**Background**

Grid crews must prove that crimped fittings on overhead lines are sound, and today the line is switched off for it. They need a cargo drone that carries an X-ray rig slung below it, sets the rig on a live conductor and takes it off again.

**Goals**
- Lift 30 kg, the rig included. Take-off mass at most 100 kg.
- Hover 15 minutes at full take-off mass.
- Keep the aircraft at least 15 m above the line. The rig gets down there within a minute.
- The rig straddles conductors of 18 to 30 mm and fittings up to 50 mm, and drives itself along slopes of 10 degrees.
- It finds its seat when the pilot is 100 mm off line. The conductor has 200 mm of free height on its way in, wherever the source is set.
- The source's distance is adjustable by hand over 70 mm.
- The rig is picked up and released without hands, and a snagged load can be shed.

**Constraints**
- Nothing conductive may join aircraft and rig.
- Given equipment: an X-ray source, 115 x 190 x 356 mm plus a 54 mm collimator, 5.4 kg; a detector panel, 388 x 470 x 20 mm, 3 kg.
- Ready to fly, at most 3.5 m long and 3.5 m wide. Folded for a van, at most 1.4 x 1.3 x 1.2 m.
- Loss of one rotor must still allow a controlled set-down. After total loss of lift the aircraft must not fall freely.
- Landing and handling shocks of 2 g.
- Outdoor work in sun and light rain.
- 100 systems a year. Build cost at most EUR 30,000, without source and detector.

---

**1. Lifting 100 kg within 3.5 m.** Eight 1,375 mm rotors side by side on a ring need a radius of 688 / sin 22.5° = 1.8 m, so 5 m over the tips. Four single rotors fit, but losing one loses a corner. I stack eight rotors in coaxial pairs on four arms. The shafts stand 1,450 x 1,660 mm apart, which gives a width of about 3.1 m over the tips.

Four discs have 5.94 m². At 981 N the ideal power is 981^1.5 / √(2 × 1.225 × 5.94) = 8.1 kW, or about 11.5 kW at 70% rotor efficiency. At 1,700 rpm that is 8 N m a motor. The motor gives 8 N m continuously and 16 N m at peak. At 48 rpm/V and 52.2 V it runs to 2,500 rpm unloaded; 2,200 rpm should lift 168 kg.

**2. Fifteen minutes from two batteries.** 11.5 kW at 88% drive efficiency draws about 250 A. Two 38 Ah packs last 76 / 250 h = 18 minutes to empty. They plug down side by side, with two copper busbars between them. The bars' narrow part is 8 x 6.35 mm and feeds the rear four motors: 125 A / 51 mm² = 2.5 A/mm². Each motor draws about 31 A through its own 60 A fuse.

**3. Arms that fold past each other.** Upright hinge pins would swing all four motor pods into one plane. The pins therefore lean 20 degrees: front arms fold down and back, rear arms up and forward, through 118 degrees.
- At full thrust an arm carries 168 × 9.81 / 4 = 412 N. Where the 50 x 44 mm carbon stub enters its clamp, the lever is 745 mm: 307 N m / 4,910 mm³ = 63 MPa. The pin holes there raise this; by how much has to be worked out.
- Across the pin, the broad end faces push while pin and latch pull. About the leaning pin, the thrust, which itself leans 7.5 degrees the same way, tries to open the rear arms with 412 × 0.67 × sin 12.5° = 60 N m, which adds 0.6 kN on a swing bolt 96 mm away.
- An inductive switch sees a steel collar on the bolt's knob only when the knob is home.

Forks and sleeves are 7075. The pin is 12 mm 42CrMo4.

**4. Blades that fold and can be moulded.** I estimate a blade's pull at 4.7 kN at 2,200 rpm. Beside its bush the root has 28 x 14 mm: 12 MPa. The hole's notch, fatigue and creep still have to be reckoned in. A 14 mm wall risks voids in one shot, so a PA6-GF30 spar is moulded first and the skin over it. A disc spring sets the fold's friction.

**5. A light frame between the arms.** Each pair of arms is clamped between two 3.04 mm plates, 62 mm apart. Two 25.4 x 50.8 mm box beams join the pairs and carry the battery tray. In a 2 g landing without the rig, at 75 kg, a leg takes 368 N. The rear runner's corner lies 241 mm off its socket: 89 N m / 670 mm³ = 132 MPa in 6061-T6, without counting the braces.

**6. Twenty metres of insulation.** One rope would let the rig spin freely. Two 2 mm UHMWPE ropes, 267 mm apart, run from two drums on one shaft.
- Full drums have a 57 mm radius: 30 × 9.81 × 0.057 = 16.8 N m, against the actuator's 28 N m. It has a holding brake.
- The mean radius is about 42 mm, so 20 m take some 76 turns: 34 s at 134 rpm.
- Sixteen layers press the drum's cheeks apart, so these thicken from 2.5 mm at the rim to 6 mm near the core.
- A hot-wire cutter sits over each eyelet.

**7. Letting go without hands or wires.** An electromagnet would drop the rig when its power fails. Each acetal gripper instead has a downward slot and a jaw on a self-locking screw actuator. Horns 210 mm apart lead the rig's bail in. Each gripper has its own cell and a board for its radio.

**8. A rig that the line can enter.** With the 5.4 kg source on top, the rig would be top-heavy on the wire. So the panel lies above the conductor and the source hangs below. Two stays hold the source's guard, both on the far side, which leaves the near side open.
- The frames' legs make a 250 mm mouth that narrows to a 60 mm throat. Its top is 5 mm lower than the panel, so the conductor can't strike the panel.
- Two wheels with right-angled grooves ride on the line. On a 50 mm fitting they touch at 36 mm radius: 30 × 9.81 × sin 10° / 2 × 0.036 = 0.9 N m, against 1.5 N m.
- Brushes in the throats meet the conductor before the wheels do, save for an off-centre line on a slope. Forks, deck, box, stays and source are bonded to them.

Frames and guard are routed phenolic laminate. The rig parks on a tube stand that stays on the ground, since its posts would bar the line.

**9. Where a mould pays.** At 100 systems a year the cost aim allows closed moulds only for pieces that repeat or can't be cut: 1,600 blades, 3,600 tee halves and 200 tyres. The same tee joins the landing gear and the stand. Small covers and guides are printed in ASA, which stands sunlight; the nose cover is vacuum-formed.

**Making**
- Plates, deck: laser-cut 6061, anodised. Deck and control box stay bare where they are bonded.
- Hinges, motor mounts, blade clamps, corner fittings: milled 7075.
- Motor bases, bells, shafts, drums: turned.
- Skids, braces, bail: tube bent as T4, then aged to T6.
- Tray, cradle, stays: laser-cut and folded 5052.
- Bought: motor kits, bearings, carbon tubes, batteries, winch, jaw and wheel actuators, radars, cameras, parachute.

**Cables**
- Power and signal leads run inside the arm tubes, held by slit bungs at both ends, with slack at the fold.
- Two 12 V converters back each other up for the flight electronics.

**Assembly and service**
1. Bolt beams, corner fittings and tray; add floors, busbars and fuse boards.
2. Hang the winch, built as one unit, under the tray.
3. Lay in the arm roots, close the roofs and bolt through into the leg sockets.
4. Build each arm aside, pin it on, then draw in its harness.
5. Add avionics, parachute, landing gear, covers, batteries and propellers.
6. Build the rig and grippers; park the rig on its stand.

Batteries lift out after one knob. The tail hatch and chin cover open with screws.

**Check against the brief**
- Take-off mass: not shown yet. The budget is 89 kg with the stand; I estimate a tenth more, near 95 kg without it, too close to 100 kg for a guess. To be weighed.
- 30 kg lift: winch and ropes carry it. The front gripper, meant for 15 kg, would take 0.65 × 30 = 19.5 kg; its strength has to be worked out. Within 100 kg take-off, that estimate leaves only about 25 kg: missed until the aircraft loses 5 kg. Which pieces can give that up and still carry their loads has to be worked out; the model below doesn't have this change. Question to the buyer: would 25 kg do, as this rig weighs about 20 kg?
- Hover: not shown yet. By estimate it is 18 minutes to empty, and 15 minutes take 62.5 of the 76 Ah; whether the packs give that is to be tested. The motors then run at their continuous limit, so their heat has to be worked out.
- Distance and time: met, 20 m and 34 s.
- Conductors, slope: met by size and torque; grip in rain is to be tested.
- Fittings: met by size, 50 mm on all the conductors. On an 18 mm one, 57 mm passes under the brushes' holders, which leaves (57 − 50) / 2 = 3.5 mm for the rubber tyres, as they give under load. The wheels' axles sit low in their forks for this: 10 mm higher, the limit would be 37 mm. The throats begin 62 mm under their tops, so that a level, off-centre line meets the brushes 7 mm before the wheels; at 47 mm the wheels would come first, by 2 mm. An 18 mm line against a throat's wall touches the wheel 30 − 9 + 9 × sin 45° = 27.4 mm off its middle, and the groove reaches 28 mm, so a level line is led in. The wheels stand 64 mm beyond their brushes, so on a 10-degree slope the line lies 64 × tan 10° = 11 mm higher at the uphill wheel, and an off-centre one meets that wheel's rim first. Longer bristles have to be worked out for this; whether the line still slips into the groove there is to be tested. Climbing a fitting's end is to be tested. The throats don't clear vibration dampers.
- Pilot's error: met if the rig hangs in line, 110 mm with a 30 mm conductor. At 100 mm off, only 10 / 209 rad or 2.7 degrees of twist are left. Two ropes resist twist by only 196 × 0.093 × 0.174 / 20 = 0.16 N m per radian at full drop with this rig, so a wider mouth or a way to turn the rig has to be worked out, then tested in wind.
- Free height: met up to the throat's centre line, with about 235 mm over the stays when the source is low and 220 mm over the source when it is high. Source travel: met, 80 mm.
- Hands-free pick-up: to be tested; along the bail the grippers must land within 82 mm. Release: met when the rig is set down. Under load a jaw needs about 75 N at 15 kg and has 80 N. The front one carries 65% of the load, so at 30 kg it may stall. The rear one would then open alone and leave the load hanging from one gripper. With this 20 kg rig the front jaw needs only 75 × 0.65 × 20 / 15 = 65 N, so both would open and drop it. The flight software must therefore keep both locked until the winch's torque sensor shows that the rig stands; a snagged load is left to the cutters. This lock isn't in the model yet, and is to be tested before a rig is flown.
- Shedding a load: cutters fitted; to be tested.
- No conductor between aircraft and rig: met; leakage along wet ropes is to be tested.
- Size: met open, 3.1 m wide and 2.8 m long. Folded about 1.0 x 1.2 x 1.1 m, to be measured.
- One rotor lost: the lone rotor can give 21 kg of its corner's 25 kg, above its continuous torque, so its neighbours must carry (100 − 2 × 21) / 2 = 29 kg each, of 42 kg. Yaw and motor heat have to be worked out, then tested.
- Total loss of lift: to be tested. The parachute is rated for 110 kg, which is 110 − 100 = 10 kg above the full take-off mass; one for 95 kg would fall 5 kg short. I allow it 2.4 kg and a case of 3.4 litres, as 1.2 kg would be light for such a load. Its maker must confirm both.
- 2 g: met for the legs in a level landing on both skids, 132 MPa against 240 MPa at yield. On one skid it would be 264 MPa: the braces have to be counted in, or the tube thickened. The rest is to be tested.
- Weather: gaskets, sealed bearings, lacquered boards; the windings are open. To be tested.
- Cost: not costed; a priced parts list has to show whether it keeps to EUR 30,000. Few moulds, shared tees and printed covers serve it.

The aircraft can't land with the rig attached; it must set it down first.

design.py (build123d, millimetres) builds the pieces and their assembly, and ends with product, the parts list, where each made piece names the folder of its shop programs. Its other words: bodies: what moves as one, the first standing still; joins: how the copies of a body hold; joints: a tree, each at 0 in the pose drawn; flexible: thin and springy; stops: copies that meet at the end of a range; couples: gears, screws, belts and cables; cables: drawn only; order: each copy with the way it comes from, and how far; show: about six seconds of the product at work; yearly: how many are made in a year; spec: the ratings, loads, sizes and flows of such a product; drives: what moves each axis; tools: tool points with their payload; balances: it walks, flies, swims or balances; harnesses: wires and cables with their ends, holds and runs, cut to length. Part 1 of 4:

FILE: design.py
"""Coaxial cargo drone with its winch, two grippers and a slung X-ray rig for live overhead lines. The nose points to -x."""
from collections import defaultdict
from contextlib import contextmanager
from math import atan2, cos, degrees, pi, radians, sin, tan

from build123d import *


X, Y, Z = Vector(1, 0, 0), Vector(0, 1, 0), Vector(0, 0, 1)
SIDES = (1, -1)
ON_BASE = (Align.CENTER, Align.CENTER, Align.MIN)
PITCH = {2: 0.4, 3: 0.5, 4: 0.7, 5: 0.8, 6: 1, 8: 1.25, 10: 1.5, 12: 1.75}
TAP_DRILL = {2: 1.6, 3: 2.5, 4: 3.3, 5: 4.2, 6: 5, 8: 6.8}
CLEAR = {2: 2.4, 3: 3.4, 4: 4.5, 5: 5.5, 6: 6.6, 8: 9}
LEAD_IN = 0.5
EDGE_BREAK = 0.3  # on the cut edges of plates that a hand meets
SEAT_PRESS, JOURNAL_PRESS = 0.02, 0.01  # ball bearings of C3 clearance sit in N7 bores and on m5 journals, with retaining compound
DOWEL_PRESS = 0.03
BOARD_T = 1.6
STANDOFF_H, TIE_MOUNT_H = 6, 3.5
TUBE_D = 25.4  # skids, braces and cage

# Centre frame. A node is the pair of plates that holds two arms; its x points away from the middle, its z = 0 is the arms' axis.
FRONT_Z = 2045
BEAM_END, BEAM_Y, BEAM_SLOPE = 240, 180, 10
REAR_Z = FRONT_Z + 2 * BEAM_END * tan(radians(BEAM_SLOPE))
MID_Z = (FRONT_Z + REAR_Z) / 2
BEAM_L = 2 * BEAM_END / cos(radians(BEAM_SLOPE))
BEAM_W, BEAM_H, BEAM_WALL = 25.4, 50.8, 2
BEAM_SPACER_D, BRACE_SPACER_D = 9.5, 8  # they keep bolts from crushing the tubes
TONGUE_L, TONGUE_BOLTS = 60, (18, 46)
FITTING_L, FITTING_SCREWS = 45, (16, 36)
PLATE_T, NODE_H = 3.04, 62
NODE_TOP = NODE_H / 2 + PLATE_T
CLAMP_X, CLAMP_ENDS, CLAMP_L, CLAMP_BOLT_Y = (-90, -150), (-7, 15), 78, 32  # along the arm, from the hinge
CLAMP_GAP, CLAMP_SCREW_X, CLAMP_SCREW_Z = 1, 9, 7.5
SOCKET_X = sum(CLAMP_X) / 2
SOCKET_L, SOCKET_W, SOCKET_FLANGE, SOCKET_BOLT = 48, 32, 12, 30

# Arms
HINGE_AT, ARM_ANGLE, ARM_L = (390, 250), 60, 670
ARM_D, ARM_BORE, BOND_GAP = 50, 44, 0.1
STUB_END, BUNG_L, BUNG_BORE = -165, 10, 14
HINGE_SKEW, FOLD = 20, 118  # front arms fold down and back, rear arms up and forward
PIN_Y, PIN_D = 45, 12
FLANGE_T, FLANGE_W, FLANGE_H = 16, 60, 72
BARREL_D, BARREL_L, TUBE_SEAT, CABLE_BORE = 58, 66, 18, 42
EAR_GAP, KNUCKLE_H, FOLD_STOP = 48, 45.8, 17.5
LATCH_AT, LATCH_SWING, LUG_H, LUG_END, SWING_BOLT_L = (-11, -51), 123, 28, -62, 40
KNOB_SINK, KNOB_FREE = 2, 1440  # the knob sits in a seat, which it leaves after four turns
LOCK_SWITCH_Y, LOCK_SWITCH_L, LOCK_GAP = -36.5, 44, 0.8  # the switch reaches through the sleeve and sees the collar of a knob that is screwed home
LOCK_COLLAR_D, LOCK_COLLAR_ZS = 36, (2.5, 13)  # along the knob
LOCK_SWITCH_X = FLANGE_T + LOCK_COLLAR_ZS[0] - LOCK_GAP
CLOCK_SCREW_X, CLAMP_PIN_X = 42, 4  # screws and pins clock the tubes in their barrels and clamps
STOW_STRAP_X = 355

# Motor pods: x outward, z along the shafts
POD_ROLL, POD_CANT = 7.5, 5
MOUNT_H, MOUNT_W, MOUNT_PLATE = 100, 80, 8
SNOUT_FROM, SNOUT_TO, SNOUT_W, SNOUT_SEAT, SNOUT_SCREW = -104, -62, 58, -60, -84
PILOT_D, MOTOR_PCD, MOTOR_CLOCK = 38, 58, 10
PHASE_HOLE, PHASE_HOLE_D, LEAD_BOOT = (34, -22), 22, 2
CASE_T, CASE_BOSS, CASE_SCREWS = 3, 3, (48, 45)
FIN_T, FIN_PITCH, FIN_HEIGHTS = 1.8, 7, (10, 12, 14, 14, 14, 14, 14, 12, 10)
ESC_SIZE, ESC_SCREWS = (100, 80, 16), (37.5, 28.5)

# Motors: z = 0 is the mount's face inside
SHAFT_D, BEARING_D, BEARING_W = 15, 32, 9  # bearing 6002
BEARING_SEAT = BEARING_D - SEAT_PRESS
MOTOR_SEAT, MOTOR_END_PLAY = BEARING_D + 0.03, 0.15  # the outer rings slide in, and their compound sets after the nut has drawn the inner rings together
BASE_D, BASE_T, HUB_D = 112, 5, 40
STATOR_D, STATOR_H, STATOR_Z = 100, 33, 13
STATOR_TOP = STATOR_Z + STATOR_H
MAGNET_D = 110
BELL_D, BELL_RIM, BELL_ROOF, BELL_TOP, PROP_SEAT = 114, 9, 54, 58, 62
SPIGOT_D, SPIGOT_H, STUD_D = 24, 2, 12
STUD_END, SHAFT_END, SHAFT_TIP_D, SHAFT_FLATS, SHAFT_FLATS_Z = 80, 87, 9.6, 8, 80.5

# Propellers
PROP_D, PIVOT_R = 1375, 44
ROOT_R, ROOT_T, ROOT_L, BLADE_BUSH_D, BLADE_BUSH_L = 21, 14, 42, 14, 12  # a blade pulls with 4.7 kN at 2,200 rpm
BLADE_BUSH_SEAT = BLADE_BUSH_D - DOWEL_PRESS
CHEEK_R, CHEEK_LOW, CHEEK_HIGH, WASHER_T = 17, 14, 5, 1
DISC_D, DISC_BORE, DISC_T, DISC_FREE, DISC_FITTED = 20, 10.2, 0.5, 1.15, 0.7  # disc spring DIN 2093 C 20
PROP_CLAMP_H = CHEEK_LOW + ROOT_T + 2 * WASHER_T + DISC_FITTED + CHEEK_HIGH
PROP_SCREWS, PROP_GRIP = (11, 17), 27
BLADE_FOLD, BLADE_NECK, BLADE_CONE, PIVOT_D, PIVOT_L = 97, 132, 1.3, 10, 25
# from the pivot: span, leading edge, chord, pitch angle, thickness
BLADE_ROWS = [(30, 19, 38, 0, 12), (54, 22, 50, 3, 11.5), (88, 27, 70, 12, 10.5), (132, 30, 88, 18, 9.5), (195, 32, 94, 16.5, 8.6), (280, 30, 86, 12.5, 7.5),
              (385, 25, 72, 9.5, 6), (480, 20, 59, 7.7, 4.6), (560, 16, 48, 6.7, 3.5), (615, 10, 36, 6.2, 2.8), (PROP_D / 2 - PIVOT_R, 4, 26, 6, 2.4)]
# A blade is moulded in two shots, a spar and then the skin, so that no wall is thick enough to void
SPAR_ROWS = [(3.5, 3.5, 4.6), (3.5, 5, 4.4), (3.5, 11, 4), (4, 20, 3.6), (5.5, 25, 3.2), (7, 26, 2.8), (8, 25, 2.2)]  # from the leading and the trailing edge, thickness
SPAR_ROOT_T, SPAR_INSET, SPAR_BOSS_D, SPAR_CORE_D, SPAR_PIP_D, SPAR_PIPS = 5, 4, 21, 13, 4, [(160, 12), (160, -16), (250, 0), (360, 0)]
BLADE_BEARINGS = {"front left": (38, 15), "front right": (66, -78), "rear left": (40, -18), "rear right": (50, 75)}

# Landing gear
SKID_Z, SKID_Y, SKID_X, SKID_WALL, SKID_BEND, LEG_DROP = 1440, 300, (-408, 515), 1.6, 65, 76
BRACE_Z, BRACE_KNEE = {"front": 1820, "rear": 1680}, 110
TEE_WALL, TEE_RUN, TEE_BRANCH, TEE_SEAT = 3.5, 56, 68, 14
TEE_FLANGE, TEE_SCREW = 4, 20

# Batteries and busbars inside
TRAY_Z, TRAY_X, TRAY_T, TRAY_BEND = 2050, (-150, 235), 2.28, 3
TRAY_W = 2 * BEAM_Y - BEAM_W
TRAY_WALL, TRAY_BOLTS = (75, 92), (-110, 40)
BATTERY_X, BATTERY_Y, BATTERY_W, BATTERY_H, BATTERY_LEDGE = (-72, 255), 92.5, 137, 164, 130
PLUG_X, PLUG_SIZE, PLUG_SCREW_Y = -50, (42, 70, 30), 25
POST_X, POST_D, KEEPER_T = 95, 12.7, 7.94
KEEPER_W = 32
GUIDE_XS, GUIDE_W, GUIDE_H, GUIDE_TAPER, GUIDE_GROOVE, GUIDE_PLAY = (-45, 178), 20, 120, 26, 8, 0.4  # four guides run in each battery's grooves
GUIDE_SCREWS, SADDLE_SCREW_Y = ((62, 73), (14, 32)), 25.5  # above the beam at the front, under it at the rear
BAR_Y, BAR_W, BAR_T, BAR_BEND, BAR_PAD = 15, 8, 6.35, 6, 14
BAR_NECK, BAR_END = 189, 333  # it is narrow between the batteries
BAR_TAPS = (204, 224)  # along the slope, from the middle
FUSE_X, FUSE_SIZE, FUSE_SCREWS, FUSE_SPACER_H = 295, (78, 72, 3), (31, BAR_Y), 4
PILLAR_X, PILLAR_H, PILLAR_D = 250, 23, 14

# Nose, tail and avionics, in node coordinates
COVER_FOOT = [(480, 58), (385, 168), (318, 204), (255, 204), (196, 104)]
COVER_T, COVER_FLANGE, COVER_FLANGE_T, COVER_DRAFT, COVER_SLOPE, COVER_H = 2.25, 17, 2.5, 25, 6, 64
COVER_SCREWS = [(491, 0), (440, 121), (440, -121), (290, 215), (290, -215), (185, 70), (185, -70)]
GASKET_T, GASKET_SEATED = 3, 2
MAST_SEAL_T, MAST_SEAL_W, MAST_GAP, RADAR_SEAL_Z, GNSS_SEAL_Z = 4, 20, 2.7, 36, 50
HATCH_X, HATCH_Y, HATCH_LAP, HATCH_T = (262, 385), 62, 14, 1.52
HATCH_STRUT, HATCH_NOTCH = (288.5, 299.5), 32  # carries the rear arms' thrust across the roof, between the terminals
HATCH_SCREWS = [(x, s * (HATCH_Y + HATCH_LAP / 2)) for x in (274, 374) for s in SIDES]
WAY_D, CABLE_WAYS = 25, {"Front floor": [(248, 54), (248, -54)], "Front roof": [(218, 74), (218, -74)], "Rear floor": [(386, 72)]}
WALL_T = 3
WALLS = {"front": [(374, 120), (420, 120), (486, 62)], "rear": [(374, 120), (396, 120), (412, 92)]}
STEREO_Z, STEREO_BASE, STEREO_SCREW_Y = 15, 84, 20
CHIN_X, CHIN_W, CHIN_H, CHIN_T, CHIN_EAR_T, CHIN_EARS = (228, 408), 172, 90, 2.4, 4.2, ((258, 94), (380, 94))
JUNCTION_X, JUNCTION_SIZE, JUNCTION_SCREWS = 361, (48, 110, 3), (19, 50)
FLIGHT_X, FLIGHT_SIZE, FLIGHT_SCREWS = 250, (66, 104, 3), (28, 47)
POWER_X, POWER_SIZE, POWER_SCREWS = 304, (78, 130, 3), (27, 50)
RADIO_X, RADIO_SCREW_Y, RADIO_SOCKETS = 371, 62, (-30, 30)
RADAR_X, RADAR_D, RADAR_H, RADAR_SEAM_Z, RADAR_PCD = 391, 90, 188, 164, 68
REAR_RADAR_SCREW_Y = 30
GNSS_AT, GNSS_D, GNSS_H = (255, 108), 36, 106
GIMBAL_X, GIMBAL_DROP, GIMBAL_SCREW_Y = 442, 86, 22
DOWN_CAMERA_AT, DOWN_CAMERA_SCREW_Y = (184, 90), 14
CHUTE_X, CHUTE_Z, CHUTE_SCREWS = (-176, -76), (2100, 2235), ((-138, 2113), (-98, 2113))

# Winch: both ropes hang at y = 0 inside
WINCH_Z, ROPE_R, ROPE_X, ROPE_D = 1980, 57, (-120, 147), 2
DRUM_CORE, DRUM_FLANGE, DRUM_W, DRUM_CHEEK, DRUM_HUB, DRUM_PIN = 50, 126, 10, 2.5, 14, -15.5  # five turns a layer, sixteen layers
DRUM_ROOT_T, DRUM_ROOT_D, DRUM_ROOT_R = 6, 60, 1  # the cheeks thicken toward the core, as the wound rope spreads them
DRUM_NIB = DRUM_W / 2 + DRUM_ROOT_T + 1
ROPE_ANCHOR, ROPE_HOLE = (0, 28, -DRUM_W / 2 - DRUM_ROOT_T), 2.4  # the rope's end is knotted behind the cheek
SHROUD_GAP, SHROUD_T, SHROUD_MOUTH, SHROUD_EAR_R, SHROUD_EARS = 0.8, 2.4, (200, 237), 71, (51, 141, 246)
SHROUD_H = DRUM_NIB + DRUM_W / 2 + DRUM_CHEEK
BEARER_T, BEARER_SCREWS, WINCH_PCD = 12, (-142, -70, 70, 142), 66
FAIRLEAD_DROP, FAIRLEAD_T, FAIRLEAD_SCREW, EYELET_D = 115, 4.76, 11, 12  # the ropes' fleet angle is 2 degrees
CUTTER_Z, CUTTER_T, CUTTER_SCREWS, CUTTER_SOCKETS = 24, 18, (-13, 19), ((24, 0, 66), (0, -24, 66))
WINCH_SHAFT = (-142, -99, 125.5, 189)  # ends and shoulders
HOIST = (-190, 19810)  # the upper limit leaves 14 mm between grippers and eyelets, and 80 mm between rig and skids

# Grippers: x across the bail, y up, z along the bail across the bail and inside
GRIP_L, GRIP_H, GRIP_T, GRIP_LID, GRIP_FLOOR, GRIP_WALL, GRIP_EYE = 260, 52, 24, 5, -6, 2.5, 90
GRIP_SLOT, GRIP_SLOT_TOP, HORN_MOUTH = 18, 12, 210
GRIP_SCREWS = [(-123, 18), (-48, -21), (-18, -21), (20, -21), (20, 6), (124, 18), (124, -18)]
JAW_L, JAW_H, JAW_W, JAW_OPEN, JAW_MOTOR_X, JAW_MOTOR_L = 50, 8, 17.6, 30, -60, 60
JAW_MOTOR_SCREWS = [(-10, 0), (-55, 0)]
GRIP_BOARD_AT, GRIP_BOARD_SIZE, GRIP_BOARD_SCREWS = (62, -3), (60, 40, 3.5), (26, 16)
CELL_AT, CELL_SIZE = (106, -5, 3.5), (20, 36, 8)
SPREADER_AT, SPREADER_D, SPREADER_HOLE, SPREADER_FLOAT, SPREADER_THREAD_L = (-21, 6), 12.7, 10.5, 2, 13

# Cage: the stand in which the rig is parked. It stays on the ground.
POST_XS, POST_Y, RAIL_ZS = (-615, 355), 280, (305, 1080)
CAGE_WALL, FOOT_L, RUBBER_GRIP = 1.2, 1350, 0.35
FOOT_Z = TUBE_D / 2 + TEE_WALL + 1
POST_TOP = RAIL_ZS[1] + TEE_RUN / 2

# Head: x from its own middle, z from the floor
HEAD_X = -27
FRAME_X, FRAME_T = 197, 12  # inner face
# The conductor comes in from -y through the 295 mm between source and legs. As the rig is lowered, the legs lead it into the throat
THROAT_W, THROAT_Z, THROAT_FOOT, LEG_YS, LEG_Z, SHOE_YS = 60, 1120, 1058, (125, 150), 978, (268, 310)
DECK_Z, DECK_T, DECK_SIZE, DECK_SCREW_YS = 1175, 3.04, (516, 460), (-205, -60, 60, 205)
PANEL_Z, PANEL_SIZE, PANEL_SCREWS, PANEL_SOCKET = 1125, (388, 470, 20), (170, 205), (130, 10)
BUFFER_H = DECK_Z - PANEL_Z - PANEL_SIZE[2]
WHEEL_X, WHEEL_Z, WHEEL_D, WHEEL_W, GROOVE_W, WHEEL_HUB_D = 295, 1118, 92, 60, 56, 30
FORK_X = FRAME_X + FRAME_T - WHEEL_X  # the wheel fork's root face, from the axle
FORK_GAP, FORK_W, FORK_ROOT_W, FORK_SCREWS, FORK_DECK_SCREWS = 78, 96, 64, (22, 12), (-60, 20)
BRUSH_X, BRUSH_T, BRUSH_L, BRUSH_SCREW_Y = -64, 4, 50, 22
FORK_SEAT, FORK_SEAT_L = 22 - SEAT_PRESS, 7  # bearing 608
CRAWL_SCREWS = [(-32, 14), (-32, -14), (13, 14), (13, -14)]
GEARBOX_T = 27  # the wheel's shaft ends flush with the gearbox's back, where a press ram bears on it
BAIL_Z, BAIL_X, BAIL_D, BAIL_WALL, BAIL_BEND, BAIL_BOLT = 1555, 225, 15.875, 2, 36, 49
BOX_X, BOX_SIZE, BOX_H, BOX_WALL, BOX_EARS = 12, (100, 250), 27, 2.5, (57, 95)
BOX_FLANGE, LID_FLANGE, BOX_SCREWS = 5, 3, [(s * BOX_EARS[0], 0) for s in SIDES]  # the box stays on the deck when its lid is off
RIG_BOARD_Y, RIG_BOARD_SIZE, RIG_BOARD_SCREWS, BOX_BOSS = 58, (84, 110, 6), (36, 49), 7
KEY_AT, LAMP_AT, AERIAL_AT = (-162, 30), (-118, 30), (-82, 14)
GUARD_T, GUARD_W, GUARD_SLOT, GUARD_ZS = 12, 286, 176, (105, 236, 255, 560, 683)  # foot, hip, slot floor, shoulder, tip
GUARD_FOOT_W, GUARD_TIP_X = 130, 120
STAY_W, STAY_T, STAY_BEND, STAY_Y, STAY_KNEES, STAY_SCREWS = 24, 4.76, 6, 137, (700, 974), (650, 672, 1002, 1024)
CRADLE_Z, CRADLE_W, CRADLE_H, CRADLE_DEPTH = 268, 116, 352, 70
CRADLE_FLOOR_W, CRADLE_TOE, CRADLE_NECK = 96, 50, 8
WING_X, WING_ZS, SLOT_X, SLOT_W = 117, ((276, 412), (518, 620)), 104, 6.4
KNOB_Z, GUIDE_PIN_ZS, GUIDE_PIN_L, GUIDE_PIN_HOLE, SOURCE_TRAVEL = 400, (368, 610), 16, 5.93, 80
SOURCE_SIZE, SOURCE_SCREW_Y, STRAP_Z = (115, 190, 356), 35, 505


def polar(r, angle):
    return r * cos(radians(angle)), r * sin(radians(angle))


def circle_of(pcd, count, start=45):
    return [polar(pcd / 2, start + 360 * k / count) for k in range(count)]


def corners(half, middle=(0, 0)):
    return [(middle[0] + a * half[0], middle[1] + b * half[1]) for a in SIDES for b in SIDES]


def both_sides(half):
    """An outline from its half at +y."""
    return [*half, *[(p[0], -p[1], *p[2:]) for p in reversed(half)]]


def level(points, z):
    return [(p[0], p[1], z) for p in points]


def place(origin, z_dir=Z, x_dir=None):
    return Plane(origin, x_dir=x_dir, z_dir=z_dir).location


def point(frame, *p):
    return (frame * Pos(*p)).position


def way(frame, v):
    return point(frame, *v) - frame.position


def arm_root(side):
    """The hinge's stop face in its node: x along the arm."""
    return Pos(HINGE_AT[0], side * HINGE_AT[1]) * Rot(Z=side * ARM_ANGLE)


def on_arm(side, x, y):
    return tuple(point(arm_root(side), x, y))[:2]


def outline(points, plane=Plane.XY):
    """A sketch through corners (x, y) or (x, y, radius)."""
    if sum(a[0] * b[1] - a[1] * b[0] for a, b in zip(points, points[1:] + points[:1])) < 0:
        points = points[::-1]
    with BuildSketch(plane) as sketch:
        Polygon(*[p[:2] for p in points], align=None)
        for x, y, r in (p for p in points if len(p) > 2):
            fillet(sketch.vertices().sort_by_distance((x, y, 0))[0], r)
    return sketch.sketch


def oblong(x0, x1, y0, y1, r=None):
    return [(x, y, r) if r else (x, y) for x, y in ((x0, y0), (x1, y0), (x1, y1), (x0, y1))]


def centred(length, width, r=None):
    return oblong(-length / 2, length / 2, -width / 2, width / 2, r)


def pad(points, start, end, plane=Plane.XY, mode=Mode.ADD):
    """Extrudes an outline from start to end along the plane's normal."""
    extrude(outline(points, plane.offset(start)), end - start, dir=plane.z_dir, mode=mode)


def pocket(points, start, end, plane=Plane.XY):
    pad(points, start, end, plane, Mode.SUBTRACT)


def turned(profile):
    """Revolves corners (radius, z) about Z."""
    revolve(outline(profile, Plane.XZ), Axis.Z)


def boss(points, along, d, length, mode=Mode.ADD):
    with Locations(*[place(p, along) for p in points]):
        Cylinder(d / 2, length, align=ON_BASE, mode=mode)


def drill(points, along, d, depth):
    boss(points, along, d, depth, Mode.SUBTRACT)


def tap(points, along, d, depth):
    """Blind threads, drilled three pitches deeper."""
    drill(points, along, d, depth)
    drill(points, along, TAP_DRILL[d], depth + 3 * PITCH[d])


def seat(at, along, d, depth, lead=LEAD_IN):
    """A bore with a lead-in at its mouth."""
    drill([at], along, d, depth)
    with Locations(place(at, along)):
        Cone(d / 2 + lead, d / 2, lead, align=ON_BASE, mode=Mode.SUBTRACT)


def break_cut_edges(sheet, t):
    """Breaks the edges between a folded sheet's two skins and its narrow cut faces; round holes stay as they are cut."""
    skin, cut = set(), set()
    for face in sheet.faces():
        if 2 * face.area / sum(edge.length for edge in face.edges()) >= 1.02 * t:
            skin.update(face.edges())
        elif len(face.edges()) > 3:
            cut.update(face.edges())
    chamfer([edge for edge in sheet.edges() if edge in skin and edge in cut], EDGE_BREAK)


def straight_tube(d, wall, length):
    with BuildPart() as tube:
        with BuildSketch():
            Circle(d / 2)
            Circle(d / 2 - wall, mode=Mode.SUBTRACT)
        extrude(amount=length)
    return tube.part


def bent_tube(path, d, wall, radius):
    with BuildPart() as tube:
        with BuildLine() as line:
            last = path[0]
            for before, corner, after in zip(path, path[1:], path[2:]):
                a, b = (corner - before).normalized(), (after - corner).normalized()
                back = radius * tan(radians(a.get_angle(b)) / 2)
                Line(last, corner - a * back)
                TangentArc(corner - a * back, last := corner + b * back, tangent=a)
            Line(last, path[-1])
        with BuildSketch(Plane(path[0], z_dir=path[1] - path[0])):
            Circle(d / 2)
            Circle(d / 2 - wall, mode=Mode.SUBTRACT)
        sweep(path=line.wire())
    return tube.part


def joggle(start, knee0, knee1, end, rise, t, r):
    """The side view of a strip that steps up by rise between two knees; y = 0 is its underside at the start."""
    shift = t / 2 * tan(atan2(rise, knee1 - knee0) / 2)
    return [(start, 0), (knee0 + shift, 0, r + t), (knee1 + shift, rise, r), (end, rise), (end, rise + t), (knee1 - shift, rise + t, r + t), (knee0 - shift, t, r), (start, t)]


# Centre frame

CLAMP_BOLTS = [on_arm(s, x, b * CLAMP_BOLT_Y) for s in SIDES for x in CLAMP_X for b in SIDES]
NODE_SCREWS = [(BEAM_END + x, s * BEAM_Y) for s in SIDES for x in FITTING_SCREWS]


def wall_screws(node):
    x, y = WALLS[node][-1]
    return [(x - 9, s * (y + 1)) for s in SIDES]


def cover_foot(grow, z=0):
    """The nose cover's plan, grown from the inside of its foot."""
    with BuildSketch(Plane.XY.offset(z)) as sketch:
        add(outline([(x, y, 45) for x, y in both_sides(COVER_FOOT)]))
        if grow:
            offset(amount=grow)
    return sketch.sketch


def plate_holes(points, d):
    drill(level(points, 0), Z, d, PLATE_T)


def make_front_floor():
    with BuildPart() as plate:
        pad(both_sides([(490, 64, 10), (*on_arm(1, -70, -48), 12), (*on_arm(1, -70, 48), 12), (236, 196, 12), (168, 122, 12)]), 0, PLATE_T)
        plate_holes(CLAMP_BOLTS + NODE_SCREWS, CLEAR[6])
        plate_holes([(PILLAR_X, s * BAR_Y) for s in SIDES], CLEAR[4])
        plate_holes(wall_screws("front") + [(GIMBAL_X, s * GIMBAL_SCREW_Y) for s in SIDES], CLEAR[4])
        plate_holes([(DOWN_CAMERA_AT[0], DOWN_CAMERA_AT[1] + s * DOWN_CAMERA_SCREW_Y) for s in SIDES], CLEAR[4])
        plate_holes(corners(JUNCTION_SCREWS, (JUNCTION_X, 0)) + corners(POWER_SCREWS, (POWER_X, 0)), 3)
        plate_holes(both_sides([*CHIN_EARS, (RADIO_X, RADIO_SCREW_Y)]), 3)
        plate_holes(CABLE_WAYS["Front floor"], WAY_D)
    return plate.part


def make_front_roof():
    with BuildPart() as plate:
        extrude(cover_foot(COVER_FLANGE), PLATE_T)
        plate_holes(CLAMP_BOLTS + NODE_SCREWS + both_sides([GNSS_AT]), CLEAR[6])
        plate_holes([(RADAR_X + x, y) for x, y in circle_of(RADAR_PCD, 3, 0)], CLEAR[4])
        plate_holes(COVER_SCREWS + corners(FLIGHT_SCREWS, (FLIGHT_X, 0)), 3)
        plate_holes(corners(JUNCTION_SCREWS, (JUNCTION_X, 0))[:2], 7)  # for a key to the junction board
        plate_holes([(RADAR_X, 0), *CABLE_WAYS["Front roof"]], WAY_D)
        pocket(both_sides([(346, 70, 12), (292, 70, 12), (292, 32, 8), (258, 32, 8)]), 0, PLATE_T)  # access to the busbars
    return plate.part


REAR_PLATE = [(416, 94, 10), (*on_arm(1, -70, -48), 12), (*on_arm(1, -70, 48), 12), (238, 196, 4), (238, 168, 4), (262, 168, 4)]
HATCH_WINDOW = oblong(HATCH_STRUT[1], HATCH_X[1], -HATCH_Y, HATCH_Y, 12)


def make_rear_floor():
    with BuildPart() as plate:
        pad(both_sides([*REAR_PLATE, (262, 22, 4), (240, 22, 4)]), 0, PLATE_T)
        plate_holes(CLAMP_BOLTS + NODE_SCREWS, CLEAR[6])
        plate_holes([(PILLAR_X, s * BAR_Y) for s in SIDES], CLEAR[4])
        plate_holes(wall_screws("rear"), CLEAR[4])
        plate_holes(corners(JUNCTION_SCREWS, (JUNCTION_X, 0)), 3)
        plate_holes(CABLE_WAYS["Rear floor"], WAY_D)
    return plate.part


def make_rear_roof():
    with BuildPart() as plate:
        pad(both_sides([*REAR_PLATE, (HATCH_X[0], HATCH_NOTCH, 4), (HATCH_STRUT[0], HATCH_NOTCH, 6)]), 0, PLATE_T)
        pocket(HATCH_WINDOW, 0, PLATE_T)
        plate_holes(CLAMP_BOLTS + NODE_SCREWS, CLEAR[6])
        plate_holes(HATCH_SCREWS, 3)
    return plate.part


def hatch_sheet(thickness):
    with BuildPart() as sheet:
        pad(oblong(HATCH_X[0], HATCH_X[1] + HATCH_LAP, -HATCH_Y - HATCH_LAP, HATCH_Y + HATCH_LAP, 8), 0, thickness)
        drill(level(HATCH_SCREWS, 0), Z, CLEAR[3], thickness)
    return sheet.part


def make_tail_hatch():
    return hatch_sheet(HATCH_T)


def make_hatch_gasket():
    with BuildPart() as gasket:
        add(hatch_sheet(GASKET_T))
        pocket(HATCH_WINDOW, 0, GASKET_T)
    return gasket.part


def make_beam_spacer():
    return straight_tube(BEAM_SPACER_D, 1.55, BEAM_W)


def make_brace_spacer():
    return straight_tube(BRACE_SPACER_D, 1.35, TUBE_D)


def make_corner_fitting():
    h, lean = NODE_H / 2, NODE_H / 2 * tan(radians(BEAM_SLOPE))
    slope = Rot(Y=-BEAM_SLOPE)
    half_h, half_w = BEAM_H / 2 - BEAM_WALL - 0.1, BEAM_W / 2 - BEAM_WALL - 0.1
    with BuildPart() as fitting:
        pad([(-lean, h), (lean, -h), (FITTING_L, -h, 2), (FITTING_L, h, 2)], -BEAM_W / 2, BEAM_W / 2, Plane.XZ)
        pad([(1, half_h), (-TONGUE_L, half_h, 6), (-TONGUE_L, -half_h, 6), (1, -half_h)], -half_w, half_w, Plane(slope * Plane.XZ.location))  # tongue
        for s in SIDES:
            pocket(oblong(-7, 0, s * (half_h - 3.5), s * 40, 3.4), -BEAM_W / 2, BEAM_W / 2, Plane(slope * Plane.XZ.location))  # relief for the cutter
        drill([point(slope, -x, -BEAM_W / 2, 0) for x in TONGUE_BOLTS], Y, CLEAR[6], BEAM_W)
        pocket(oblong(12, 38, -10, 10, 7), -BEAM_W / 2, BEAM_W / 2, Plane.XZ)
        for s in SIDES:
            tap([(x, 0, s * h) for x in FITTING_SCREWS], -Z * s, 6, 15)
    return fitting.part


BEAM_JOINT_BOLTS = [s * (BEAM_L / 2 - x) for s in SIDES for x in TONGUE_BOLTS]
BEAM = Pos(Z=MID_Z) * Rot(Y=-BEAM_SLOPE)


def make_side_beam():
    with BuildPart() as beam:
        pad(centred(BEAM_W, BEAM_H), -BEAM_L / 2, BEAM_L / 2, Plane.YZ)
        pocket(centred(BEAM_W - 2 * BEAM_WALL, BEAM_H - 2 * BEAM_WALL), -BEAM_L / 2, BEAM_L / 2, Plane.YZ)
        drill([(x, -BEAM_W / 2, 0) for x in BEAM_JOINT_BOLTS], Y, CLEAR[6], BEAM_W)
        drill([(x, -BEAM_W / 2, 0) for x in TRAY_BOLTS], Y, BEAM_SPACER_D + 0.1, BEAM_W)
    return beam.part


def make_root_clamp():
    with BuildPart() as clamp:
        pad(oblong(-CLAMP_L / 2, CLAMP_L / 2, CLAMP_GAP / 2, NODE_H / 2, 1), *CLAMP_ENDS, Plane.YZ)
        drill([(-ARM_D, 0, 0)], X, ARM_D, 2 * ARM_D)
        drill([(CLAMP_SCREW_X, CLAMP_BOLT_Y, 0)], Z, CLEAR[4], NODE_H)
        drill([(CLAMP_SCREW_X, CLAMP_BOLT_Y, CLAMP_SCREW_Z)], Z, 7.5, NODE_H)
        tap([(CLAMP_SCREW_X, -CLAMP_BOLT_Y, CLAMP_GAP / 2)], Z, 4, 10)
        drill([(0, s * CLAMP_BOLT_Y, 0) for s in SIDES], Z, CLEAR[6], NODE_H / 2)
        drill([(CLAMP_PIN_X, 0, 0)], Z, 5 - DOWEL_PRESS, NODE_H / 2)
    return clamp.part


# Landing gear

def make_leg_socket():
    bolts = corners((CLAMP_X[0] - SOCKET_X, CLAMP_BOLT_Y))
    with BuildPart() as socket:
        pad([(s * x, s * y, r) for s in SIDES for x, y, r in ((23, 0, 14), (37, 24, 8), (37, 39, 7), (22, 39, 8), (0, 23, 14), (-22, 39, 8), (-37, 39, 7), (-37, 24, 8))], -SOCKET_FLANGE, 0)
        pad(centred(SOCKET_W, SOCKET_W, 11), -SOCKET_L, -SOCKET_FLANGE)
        seat((0, 0, -SOCKET_L), Z, TUBE_D + 0.2, SOCKET_L)
        drill(level(bolts, 0), -Z, 6, SOCKET_FLANGE)
        drill([(-SOCKET_W / 2, 0, -SOCKET_BOLT)], X, CLEAR[5], SOCKET_W)
    return socket.part


NODES = {"front": Pos(Z=FRONT_Z) * Rot(Z=180), "rear": Pos(Z=REAR_Z)}


def leg_socket_at(node, side):
    """side is the aircraft's: +1 at +y."""
    return NODES[node] * arm_root(side if node == "rear" else -side) * Pos(SOCKET_X, 0, -NODE_TOP)


def skid_path(side):
    """Corners of a skid loop from its front socket to its rear one; z = 0 is the runner."""
    front, rear = (leg_socket_at(node, side).position - Z * SKID_Z for node in NODES)
    return [front, front - Z * LEG_DROP, *[Vector(x, side * SKID_Y, 0) for x in SKID_X], rear - Z * LEG_DROP, rear]


def skid_holes(side):
    sockets = [Pos(Z=-SKID_Z) * leg_socket_at(node, side) for node in NODES]
    return [(point(s, -TUBE_D / 2, 0, -SOCKET_BOLT), way(s, X)) for s in sockets]


def skid(side):
    with BuildPart() as loop:
        add(bent_tube(skid_path(side), TUBE_D, SKID_WALL, SKID_BEND))
        for at, along in skid_holes(side):
            drill([at - along], along, CLEAR[5], TUBE_D + 2)
    return loop.part


def make_right_skid():
    return skid(1)


def make_left_skid():
    return skid(-1)


def brace_tee(node, side):
    """Where a brace meets its leg: the point, the leg's direction and the brace's."""
    top, low = [skid_path(side)[k] + Z * SKID_Z for k in ((1, 2) if node == "front" else (4, 3))]
    leg, inward = (low - top).normalized(), -Y * side
    return top + leg * ((BRACE_Z[node] - top.Z) / leg.Z), leg, (inward - leg * inward.dot(leg)).normalized()


def brace_middle(node):
    at, _, branch = brace_tee(node, 1)
    knee = at + branch * BRACE_KNEE
    return Vector(knee.X, 0, knee.Z)


def brace_path(node):
    (a, _, u), (b, _, v) = brace_tee(node, 1), brace_tee(node, -1)
    return [p - brace_middle(node) for p in (a + u * TEE_SEAT, a + u * BRACE_KNEE, b + v * BRACE_KNEE, b + v * TEE_SEAT)]


def make_front_brace():
    return bent_tube(brace_path("front"), TUBE_D, SKID_WALL, SKID_BEND)


def make_rear_brace():
    with BuildPart() as brace:
        add(bent_tube(brace_path("rear"), TUBE_D, SKID_WALL, SKID_BEND))
        drill([(0, s * REAR_RADAR_SCREW_Y, -TUBE_D) for s in SIDES], Z, BRACE_SPACER_D + 0.2, 2 * TUBE_D)
    return brace.part


def tee_hollow():
    with BuildPart() as hollow:
        boss([(-TEE_RUN, 0, 0)], X, TUBE_D, 2 * TEE_RUN)
        boss([(0, TEE_SEAT, 0)], Y, TUBE_D, TEE_BRANCH)
        boss([(0, 0, 0)], Y, TUBE_D - 2, TEE_SEAT)
    return hollow.part


def make_tee_half():
    """Half of a tube tee: the run along x, the branch along y. Its screw goes into the boss of the other half."""
    r, face = TUBE_D / 2 + TEE_WALL, Plane.XY.offset(CLAMP_GAP / 2)
    with BuildPart() as half:
        boss([(-TEE_RUN, 0, 0)], X, 2 * r, 2 * TEE_RUN)
        boss([(0, 0, 0)], Y, 2 * r - 0.4, 2 * TEE_BRANCH)
        extrude(outline(oblong(-TEE_RUN / 2, TEE_RUN / 2, -2 * r, TEE_BRANCH), face), r, taper=1.5, mode=Mode.INTERSECT)
        extrude(outline(oblong(-TEE_SCREW - 6, TEE_SCREW + 6, 0, TEE_SCREW + 6, 6), face), TEE_FLANGE, taper=1.5)
        with Locations((-TEE_SCREW, TEE_SCREW, TEE_FLANGE)):
            Cone(5, 4.6, 9, align=ON_BASE)
        with Locations((-TEE_SCREW, TEE_SCREW, 0)):
            Cone(1.75, 1.6, 14, align=ON_BASE, mode=Mode.SUBTRACT)
        with Locations((TEE_SCREW, TEE_SCREW, 0)):
            Cone(2.4, 2.25, 5, align=ON_BASE, mode=Mode.SUBTRACT)
        add(tee_hollow(), mode=Mode.SUBTRACT)
    return half.part


# Arm hinges: x along the arm from the stop faces, z along the pin

def tube_roll(node, side, roll=0):
    """The angle about x from a hinge's +z to the clocking hole of a tube that is rolled so far."""
    return side * (roll - (HINGE_SKEW if node == "rear" else -HINGE_SKEW))


def arm_roll(node, side):
    return tube_roll(node, side, POD_ROLL) + (180 if node == "rear" else 0)


def clock_screw(out, roll):
    """Where a clocking screw bears on a barrel, z outward."""
    return Rot(X=roll) * Pos(out * CLOCK_SCREW_X + Z * BARREL_D / 2)


FORK_CLOCKS = [clock_screw(-X, tube_roll("rear", s)) for s in SIDES]
SLEEVE_CLOCKS = [clock_screw(X, arm_roll(node, s)) for node in NODES for s in SIDES]


def hinge_barrel(out, clocks):
    """It has a tapped hole for each roll that its tube can have, two in a fork and four in a sleeve: one takes the clocking screw, and the glue goes in by the rest."""
    boss([out * FLANGE_T], out, BARREL_D, BARREL_L - FLANGE_T)
    seat(out * BARREL_L, -out, ARM_D + 2 * BOND_GAP, BARREL_L - TUBE_SEAT)
    drill([out * TUBE_SEAT], -out, CABLE_BORE, TUBE_SEAT)
    for at in clocks:
        drill([at.position], way(at, -Z), 4, 6)


def make_hinge_fork():
    w, h = FLANGE_W / 2, FLANGE_H / 2
    with BuildPart() as fork:
        with BuildSketch() as side:
            add(outline([(0, -w), (0, PIN_Y + 13), (-FLANGE_T, PIN_Y + 13, 13), (-FLANGE_T, -w)]))
            with Locations((0, PIN_Y)):
                Circle(13)
            fillet(side.vertices().sort_by_distance((0, PIN_Y - 13, 0))[0], 4.2)
        extrude(amount=h, both=True)
        pad([(0, -w), (0, -w - 4), (-1.5, LUG_END, 6), (-27, LUG_END, 3), (-27, -54, 6), (-FLANGE_T, -45, 4.2), (-FLANGE_T, -w)], -LUG_H / 2, LUG_H / 2)
        pocket(oblong(-20, 20, PIN_Y - FOLD_STOP, 70), -EAR_GAP / 2, EAR_GAP / 2)
        pocket(oblong(-23, 10, -4.75, 4.75, 4.2), -LATCH_AT[1] - 10, -LUG_END, Plane.XZ)  # for the swing bolt's eye; its end stops the bolt
        hinge_barrel(-X, FORK_CLOCKS)
        drill([(0, PIN_Y, -h)], Z, PIN_D, FLANGE_H)
        drill([(*LATCH_AT, -h)], Z, 8 - DOWEL_PRESS, FLANGE_H)
        drill([(0, LOCK_SWITCH_Y, 0)], -X, 5, 30)
    return fork.part


def make_hinge_sleeve():
    w, h, lip = FLANGE_W / 2, FLANGE_H / 2, FLANGE_T + KNOB_SINK
    heel = Pos(0, PIN_Y) * Rot(Z=-FOLD)  # its flat meets the fork at the end of the fold
    with BuildPart() as sleeve:
        pad([(0, -w), (0, w, 5), (FLANGE_T, w), (FLANGE_T, -w)], -h, h)
        pad([(0, 0), (FLANGE_T, 0), (FLANGE_T, PIN_Y + 9, 10), (*tuple(point(heel, -14, -FOLD_STOP))[:2], 3), (*tuple(point(heel, 0, -FOLD_STOP))[:2], 6),
             (-11, PIN_Y - 13, 5), (0, PIN_Y - 13, 4.2)], -KNUCKLE_H / 2, KNUCKLE_H / 2)
        pad([(0, -w), (0, LUG_END, 2), (lip, LUG_END, 2), (lip, LATCH_AT[1]), (FLANGE_T, LATCH_AT[1] + 5, 8.2), (FLANGE_T, -w)], -LUG_H / 2, LUG_H / 2)
        pocket(oblong(0, lip, LUG_END, LATCH_AT[1] + 4), -4.25, 4.25)  # the swing bolt's shank
        drill([(FLANGE_T, LATCH_AT[1], 0)], X, 15, KNOB_SINK)
        drill([(0, LOCK_SWITCH_Y - 1, 0)], X, 10, lip)
        hinge_barrel(X, SLEEVE_CLOCKS)
        for s in SIDES:
            seat((0, PIN_Y, s * KNUCKLE_H / 2), -Z * s, PIN_D + 2, KNUCKLE_H / 2)  # H7 for the flanged bushes
    return sleeve.part


PIN_HEAD_D, PIN_HEAD_H, PIN_FLATS, PIN_THREAD, PIN_THREAD_L = 19, 5, 16, 10, 17.5
PIN_SHOULDER = 3.5 - FLANGE_H


def hinge_pin_profile():
    r, end = PIN_D / 2 - 0.03, PIN_SHOULDER - PIN_THREAD_L
    return [(0, PIN_HEAD_H), (PIN_HEAD_D / 2 - 0.5, PIN_HEAD_H), (PIN_HEAD_D / 2, PIN_HEAD_H - 0.5), (PIN_HEAD_D / 2, 0), (r, 0), (r, PIN_SHOULDER + 1), (PIN_THREAD / 2, PIN_SHOULDER),
            (PIN_THREAD / 2, end + 1), (PIN_THREAD / 2 - 1, end), (0, end)]


def make_hinge_pin():
    with BuildPart() as pin:
        turned(hinge_pin_profile())
        for s in SIDES:
            pocket(oblong(-10, 10, s * PIN_FLATS / 2, s * 12), 0, PIN_HEAD_H)
    return pin.part


def make_swing_bolt():
    """DIN 444 eye bolt M8."""
    with BuildPart() as bolt:
        Cylinder(9, 9)
        boss([(0, 0, 0)], X, 8, SWING_BOLT_L)
        Hole(4.03)
    return bolt.part


def make_flanged_bush():
    with BuildPart() as bush:
        turned([(6, 1), (10, 1), (10, 0), (7, 0), (7, -10.4), (6.8, -11), (6, -11)])
    return bush.part


def make_lock_switch():
    with BuildPart() as switch:
        turned([(0, 0), (2.5, 0), (2.5, LOCK_SWITCH_L - 2), (1.8, LOCK_SWITCH_L), (0, LOCK_SWITCH_L)])
    return switch.part


def lock_collar_profile():
    (low, high), r = LOCK_COLLAR_ZS, LOCK_COLLAR_D / 2
    return [(7.05, low), (r, low), (r, low + 2), (8.5, low + 2), (8.5, high), (7.05, high)]


def make_lock_collar():
    with BuildPart() as collar:
        turned(lock_collar_profile())
    return collar.part


def make_cable_bung():
    """It is slit, and goes round the finished harness."""
    with BuildPart() as bung:
        turned(oblong(BUNG_BORE / 2, ARM_BORE / 2 + RUBBER_GRIP, 0, BUNG_L, 1.5))
        pocket(oblong(0, ARM_D, -0.15, 0.15), 0, BUNG_L)
    return bung.part


def make_stow_strap():
    """It is wound round its arm in flight."""
    return straight_tube(ARM_D + 9, 4.5, 25)


def make_stub_tube():
    with BuildPart() as tube:
        add(straight_tube(ARM_D, (ARM_D - ARM_BORE) / 2, -STUB_END - TUBE_SEAT))
        for x, d in ((CLOCK_SCREW_X, 4.1), (-CLAMP_X[0] - CLAMP_PIN_X, 5.1)):
            drill([(-ARM_D, 0, x - TUBE_SEAT)], X, d, 2 * ARM_D)
    return tube.part


def make_arm_tube():
    with BuildPart() as tube:
        add(straight_tube(ARM_D, (ARM_D - ARM_BORE) / 2, ARM_L + SNOUT_SEAT - TUBE_SEAT))
        drill([(-ARM_D, 0, ARM_L + SNOUT_SCREW - TUBE_SEAT)], X, 4.2, 2 * ARM_D)
        drill([(0, -ARM_D, CLOCK_SCREW_X - TUBE_SEAT)], Y, 4.1, 2 * ARM_D)
    return tube.part


# Motor pods

POD_SIDE = [(-55, -MOUNT_H / 2, 4), (55, -MOUNT_H / 2, 8), (73, 0, 90), (55, MOUNT_H / 2, 8), (-55, MOUNT_H / 2, 4)]
SNOUT = Rot(Y=POD_CANT)  # the arm's axis in the pod


def make_motor_mount():
    h, w = MOUNT_H / 2 - MOUNT_PLATE, MOUNT_W / 2
    collar = [point(SNOUT, SNOUT_TO, 0, s * 36) for s in SIDES]
    with BuildPart() as mount:
        pad(POD_SIDE + [(p.X, p.Z) for p in collar], -w, w, Plane.XZ)
        pad(centred(SNOUT_W, SNOUT_W, 23), SNOUT_FROM, SNOUT_TO + 1, Plane(SNOUT * Plane.YZ.location))
        pocket([(-52, -h, 16), (54, -h, 22), (69.5, 0, 70), (54, h, 22), (-52, h, 16)], -w, w, Plane.XZ)  # room for the controllers
        seat(point(SNOUT, SNOUT_FROM), way(SNOUT, X), ARM_D + 2 * BOND_GAP, SNOUT_SEAT - SNOUT_FROM)
        drill([point(SNOUT, SNOUT_SEAT)], way(SNOUT, X), ARM_BORE, 14)
        drill([point(SNOUT, SNOUT_SCREW, -w)], Y, 4, MOUNT_W)
        for s in SIDES:
            tap([(x, s * w, z) for x, z in corners(CASE_SCREWS)], -Y * s, 4, 10)
        for face in (Pos(Z=MOUNT_H / 2), Rot(X=180) * Pos(Z=MOUNT_H / 2)):
            down = way(face, -Z)
            seat(face.position, down, PILOT_D, MOUNT_PLATE)
            drill([point(face, *p) for p in circle_of(MOTOR_PCD, 4, MOTOR_CLOCK)], down, 5, MOUNT_PLATE)
            drill([point(face, *PHASE_HOLE)], down, PHASE_HOLE_D, 2 * MOUNT_PLATE)
    return mount.part


def make_controller_case():
    """z = 0 lies on the mount's side; the fins stand along the rotor wash."""
    h = MOUNT_H / 2
    with BuildPart() as case:
        pad(POD_SIDE, 0, CASE_T)
        for k, height in enumerate(FIN_HEIGHTS):
            x = (k - len(FIN_HEIGHTS) // 2) * FIN_PITCH
            pad(oblong(x - FIN_T / 2, x + FIN_T / 2, -h, h), CASE_T, CASE_T + height)
        for s in SIDES:
            pad(oblong(s * (ESC_SCREWS[0] - 3.4), s * (ESC_SCREWS[0] + 3.4), -h, h), CASE_T, CASE_T + 6)
        boss(level(corners(ESC_SCREWS), 0), -Z, 7, CASE_BOSS)
        tap(level(corners(ESC_SCREWS), -CASE_BOSS), Z, 3, 7.5)
        drill(level(corners(CASE_SCREWS), 0), Z, CLEAR[4], CASE_T)
    return case.part


def make_thermal_pad():
    with BuildPart() as sheet:
        pad(centred(64, 24), 0, CASE_BOSS + 0.5)
    return sheet.part


def motor_base_profile():
    r, c, floor = MOTOR_SEAT / 2, LEAD_IN, STATOR_TOP - BEARING_W - MOTOR_END_PLAY
    pilot, hub = PILOT_D / 2 - 0.03, HUB_D / 2 - 0.02
    return [(r + c, -3), (pilot - c, -3), (pilot, c - 3), (pilot, 0), (BASE_D / 2 - c, 0), (BASE_D / 2, c), (BASE_D / 2, 2.5), (38, 2.5), (35, BASE_T), (hub + 2.5, BASE_T),
            (hub + 2.5, STATOR_Z), (hub, STATOR_Z), (hub, STATOR_TOP - c), (hub - c, STATOR_TOP), (r + c, STATOR_TOP), (r, STATOR_TOP - c), (r, floor),
            (r - 1.5, floor), (r - 1.5, BEARING_W), (r, BEARING_W), (r, c - 3)]


def make_motor_base():
    with BuildPart() as base:
        turned(motor_base_profile())
        drill(level(circle_of(MOTOR_PCD, 4, MOTOR_CLOCK), 0), Z, CLEAR[5], BASE_T)
        drill([(*PHASE_HOLE, 0)], Z, PHASE_HOLE_D, BASE_T)
    return base.part


BELL_VENTS, BELL_VENT_D = circle_of(80, 10, 0), 16


def motor_bell_profile():
    r, magnets, c = BELL_D / 2, MAGNET_D / 2 + 0.03, LEAD_IN
    spigot, top = SPIGOT_D / 2 - 0.03, PROP_SEAT + SPIGOT_H
    return [(magnets + c, BELL_RIM), (r, BELL_RIM), (r, BELL_TOP - 5), (r - 5, BELL_TOP), (30, BELL_TOP), (26, PROP_SEAT), (spigot, PROP_SEAT), (spigot, top - c), (spigot - c, top),
            (STUD_D / 2 + 0.05, top), (STUD_D / 2 + 0.05, BELL_ROOF), (r - 5, BELL_ROOF), (r - 5, STATOR_TOP + 1), (magnets, STATOR_TOP + 1), (magnets, BELL_RIM + c)]


def make_motor_bell():
    with BuildPart() as bell:
        turned(motor_bell_profile())
        drill(level(BELL_VENTS, BELL_ROOF), Z, BELL_VENT_D, 10)
        drill(level(corners(PROP_SCREWS), BELL_ROOF), Z, 5, 10)
    return bell.part


def motor_shaft_profile():
    """The head retains the rotor against its thrust."""
    r, step, tip = (SHAFT_D + JOURNAL_PRESS) / 2, BELL_ROOF - 1, SHAFT_TIP_D / 2
    return [(0, -3), (9.5, -3), (10, -2.5), (10, 0), (r, 0), (r, step - LEAD_IN), (r - LEAD_IN, step), (STUD_D / 2, step), (STUD_D / 2, STUD_END - 1.2), (tip, STUD_END), (tip, SHAFT_END),
            (0, SHAFT_END)]

def make_motor_shaft():
    with BuildPart() as shaft:
        turned(motor_shaft_profile())
        for s in SIDES:
            pocket(oblong(-10, 10, s * SHAFT_FLATS / 2, s * 10), SHAFT_FLATS_Z, SHAFT_END)  # a spanner holds it here while the nut is tightened
    return shaft.part


def bearing_spacer_profile():
    return oblong(SHAFT_D / 2 + 0.05, 9.5, 0, STATOR_TOP - 2 * BEARING_W)


def make_bearing_spacer():
    with BuildPart() as spacer:
        turned(bearing_spacer_profile())
    return spacer.part


def rotor_collar_profile():
    r, h = SHAFT_D / 2 + 0.02, BELL_ROOF - STATOR_TOP
    return [(r + LEAD_IN, 0), (10, 0), (10, 1), (17, h - 2), (17, h), (r, h), (r, LEAD_IN)]


def make_rotor_collar():
    with BuildPart() as collar:
        turned(rotor_collar_profile())
    return collar.part


def make_motor_stator():
    """36 wound teeth on a spoked hub; the coils are drawn as one ring."""
    with BuildPart() as stator:
        with BuildSketch():
            Circle(STATOR_D / 2)
            with PolarLocations(STATOR_D / 2, 36):
                Rectangle(4, 2, mode=Mode.SUBTRACT)
            with PolarLocations(MOTOR_PCD / 2, 8, MOTOR_CLOCK):  # a key reaches the base's screws through these
                Circle(6, mode=Mode.SUBTRACT)
            Circle(HUB_D / 2, mode=Mode.SUBTRACT)
        extrude(amount=STATOR_H)
        turned(oblong(36.5, 47.5, -4, STATOR_H + 4, 3))
        boss([(*PHASE_HOLE, 0)], -Z, 12, STATOR_Z + LEAD_BOOT)  # the sleeve over its leads' splices
        boss([(*PHASE_HOLE, -STATOR_Z - LEAD_BOOT)], Z, PHASE_HOLE_D - 0.2, 2 * LEAD_BOOT)  # its rubber plug, drawn squeezed
    return stator.part


def make_magnet_ring():
    with BuildPart() as ring:
        turned(oblong(STATOR_D / 2 + 0.5, MAGNET_D / 2, -1, STATOR_H + 1))
    return ring.part


# Propellers

def make_blade_clamp():
    with BuildPart() as clamp:
        pad(both_sides([(PIVOT_R + CHEEK_R, CHEEK_R, 16), (28, CHEEK_R, 10), (17, 24, 6), (-17, 24, 6), (-28, CHEEK_R, 10), (-PIVOT_R - CHEEK_R, CHEEK_R, 16)]), 0, PROP_CLAMP_H)
        for s in SIDES:
            pocket(oblong(s * 19, s * 70, CHEEK_LOW, PROP_CLAMP_H - CHEEK_HIGH, 5), -30, 30, Plane.XZ)
        seat((0, 0, 0), Z, SPIGOT_D, PROP_CLAMP_H)
        drill(level(corners(PROP_SCREWS), 0), Z, CLEAR[5], PROP_CLAMP_H)
        drill(level(corners(PROP_SCREWS), PROP_GRIP), Z, 9.5, PROP_CLAMP_H)
        drill([(s * PIVOT_R, 0, 0) for s in SIDES], Z, 8, CHEEK_LOW)
        drill([(s * PIVOT_R, 0, PROP_CLAMP_H) for s in SIDES], -Z, PIVOT_D, PIVOT_L)  # the bolt's shoulder bears in both cheeks, and is drawn tight in the lower one
    return clamp.part


def blade_plane(row, hand):
    """A section's plane: the origin on the leading edge, x toward the trailing edge."""
    span, lead, _, pitch, _ = row
    return Plane((span, hand * lead, lead * tan(radians(pitch)) + (span - BLADE_ROWS[0][0]) * tan(radians(BLADE_CONE))),
                 x_dir=(0, -hand * cos(radians(pitch)), -sin(radians(pitch))), z_dir=(-hand, 0, 0))


def blade_camber(row):
    return 0.003 * row[2] * min(row[3], 8)


def aerofoil(row, hand, inset=None):
    """A cambered section of the blade or of its spar, with a land on both edges, where the mould parts. It is fuller at the neck."""
    chord, camber, land = row[2], blade_camber(row), 0.5
    front, back, thick = inset or (0, 0, row[4])
    shape = [(f, t ** min(row[0] / BLADE_NECK, 1)) for f, t in ((0, 0), (0.05, 0.5), (0.15, 0.88), (0.32, 1), (0.55, 0.8), (0.8, 0.4), (1, 0))]
    stations = [(front + f * (chord - front - back), land + t * (thick / 2 - land)) for f, t in shape]
    upper, lower = ([Vector(x, 4 * camber * x / chord * (1 - x / chord) + s * half) for x, half in stations] for s in SIDES)
    with BuildSketch(blade_plane(row, hand)) as section:
        with BuildLine():
            for side in (upper, lower):
                add(Edge.make_spline(side, parameters=[f ** 0.7 for f, _ in shape]))
            Line(upper[0], lower[0])
            Line(upper[-1], lower[-1])
        make_face()
    return section.sketch


def blade_root(inset):
    r = ROOT_R - inset
    return outline([(-r, -r, r - 0.5), (ROOT_L - inset, -r, 3), (ROOT_L - inset, r, 3), (-r, r, r - 0.5)])


def blade_outside(hand):
    with BuildPart() as part:
        loft([aerofoil(row, hand) for row in BLADE_ROWS])
        extrude(blade_root(0), ROOT_T / 2, taper=2, both=True)
        Hole(SPAR_CORE_D / 2)
    return part.part


def spar_blank(hand):
    """The spar as it leaves its mould. Its boss and pips centre it in the skin's mould."""
    with BuildPart() as part:
        boss([(x, hand * y, -ROOT_T) for x, y in SPAR_PIPS], Z, SPAR_PIP_D, 3 * ROOT_T)
        add(blade_outside(hand), mode=Mode.INTERSECT)
        loft([aerofoil(row, hand, inset) for row, inset in zip(BLADE_ROWS, SPAR_ROWS)], ruled=True)
        extrude(blade_root(SPAR_INSET), SPAR_ROOT_T / 2, taper=2, both=True)
        with BuildSketch():
            Circle(SPAR_BOSS_D / 2)
        extrude(amount=ROOT_T / 2, taper=2, both=True)
        Hole(SPAR_CORE_D / 2)
    return part.part


def spar(hand):
    with BuildPart() as part:
        add(spar_blank(hand))
        drill([(0, 0, -ROOT_T / 2)], Z, BLADE_BUSH_SEAT, ROOT_T)
    return part.part


def make_spar_ccw():
    return spar(1)


def make_spar_cw():
    return spar(-1)


def blade(hand):
    with BuildPart() as part:
        add(blade_outside(hand))
        add(spar_blank(hand), mode=Mode.SUBTRACT)
    return part.part


def make_blade_ccw():
    return blade(1)


def make_blade_cw():
    return blade(-1)


# Batteries and busbars

def tray_wall():
    """A side wall of the tray above its bend, and its holes: x, and height over the floor."""
    edge = [(TRAY_X[0], TRAY_BEND), (TRAY_X[1], TRAY_BEND), (TRAY_X[1], TRAY_WALL[1], 8), (TRAY_X[0], TRAY_WALL[0], 6)]
    bolts = [(point(BEAM, x).X, point(BEAM, x).Z - TRAY_Z, CLEAR[6]) for x in (*TRAY_BOLTS, *BEAM_JOINT_BOLTS[:2])]
    return edge, bolts + [(x, z - TRAY_Z, CLEAR[5]) for x, z in CHUTE_SCREWS] + [(x, z, CLEAR[4]) for x, zs in zip(GUIDE_XS, GUIDE_SCREWS) for z in zs]


BEARER_XS = [x + DRUM_NIB for x in ROPE_X]
TRAY_WINDOWS = [oblong(-10, 150, s * 52, s * 134, 15) for s in SIDES] + [oblong(TRAY_X[0] - 20, -116, -130, 130, 10)]  # the last clears the busbars
TRAY_HOLES = [*[(x + BEARER_T / 2, y, CLEAR[5]) for x in BEARER_XS for y in BEARER_SCREWS], (POST_X, 0, CLEAR[8]),
              *[(x, s * SADDLE_SCREW_Y, CLEAR[4]) for x in GUIDE_XS for s in SIDES],
              *[(PLUG_X, s * BATTERY_Y + b * PLUG_SCREW_Y, CLEAR[5]) for s in SIDES for b in SIDES]]


def make_battery_tray():
    w, t, r = TRAY_W / 2, TRAY_T, TRAY_BEND
    edge, holes = tray_wall()
    with BuildPart() as tray:
        pad([(w, 10), (w, -t, r + t), (-w, -t, r + t), (-w, 10), (t - w, 10), (t - w, 0, r), (w - t, 0, r), (w - t, 10)], *TRAY_X, Plane.YZ)
        for s in SIDES:
            pad(edge, s * w, s * (w - t), Plane.XZ)
        for x, z, d in holes:
            drill([(x, -w, z)], Y, d, TRAY_W)
        for x, y, d in TRAY_HOLES:
            drill([(x, y, 0)], -Z, d, t)
        for window in TRAY_WINDOWS:
            pocket(window, -t, 0)
        break_cut_edges(tray, t)
    return tray.part
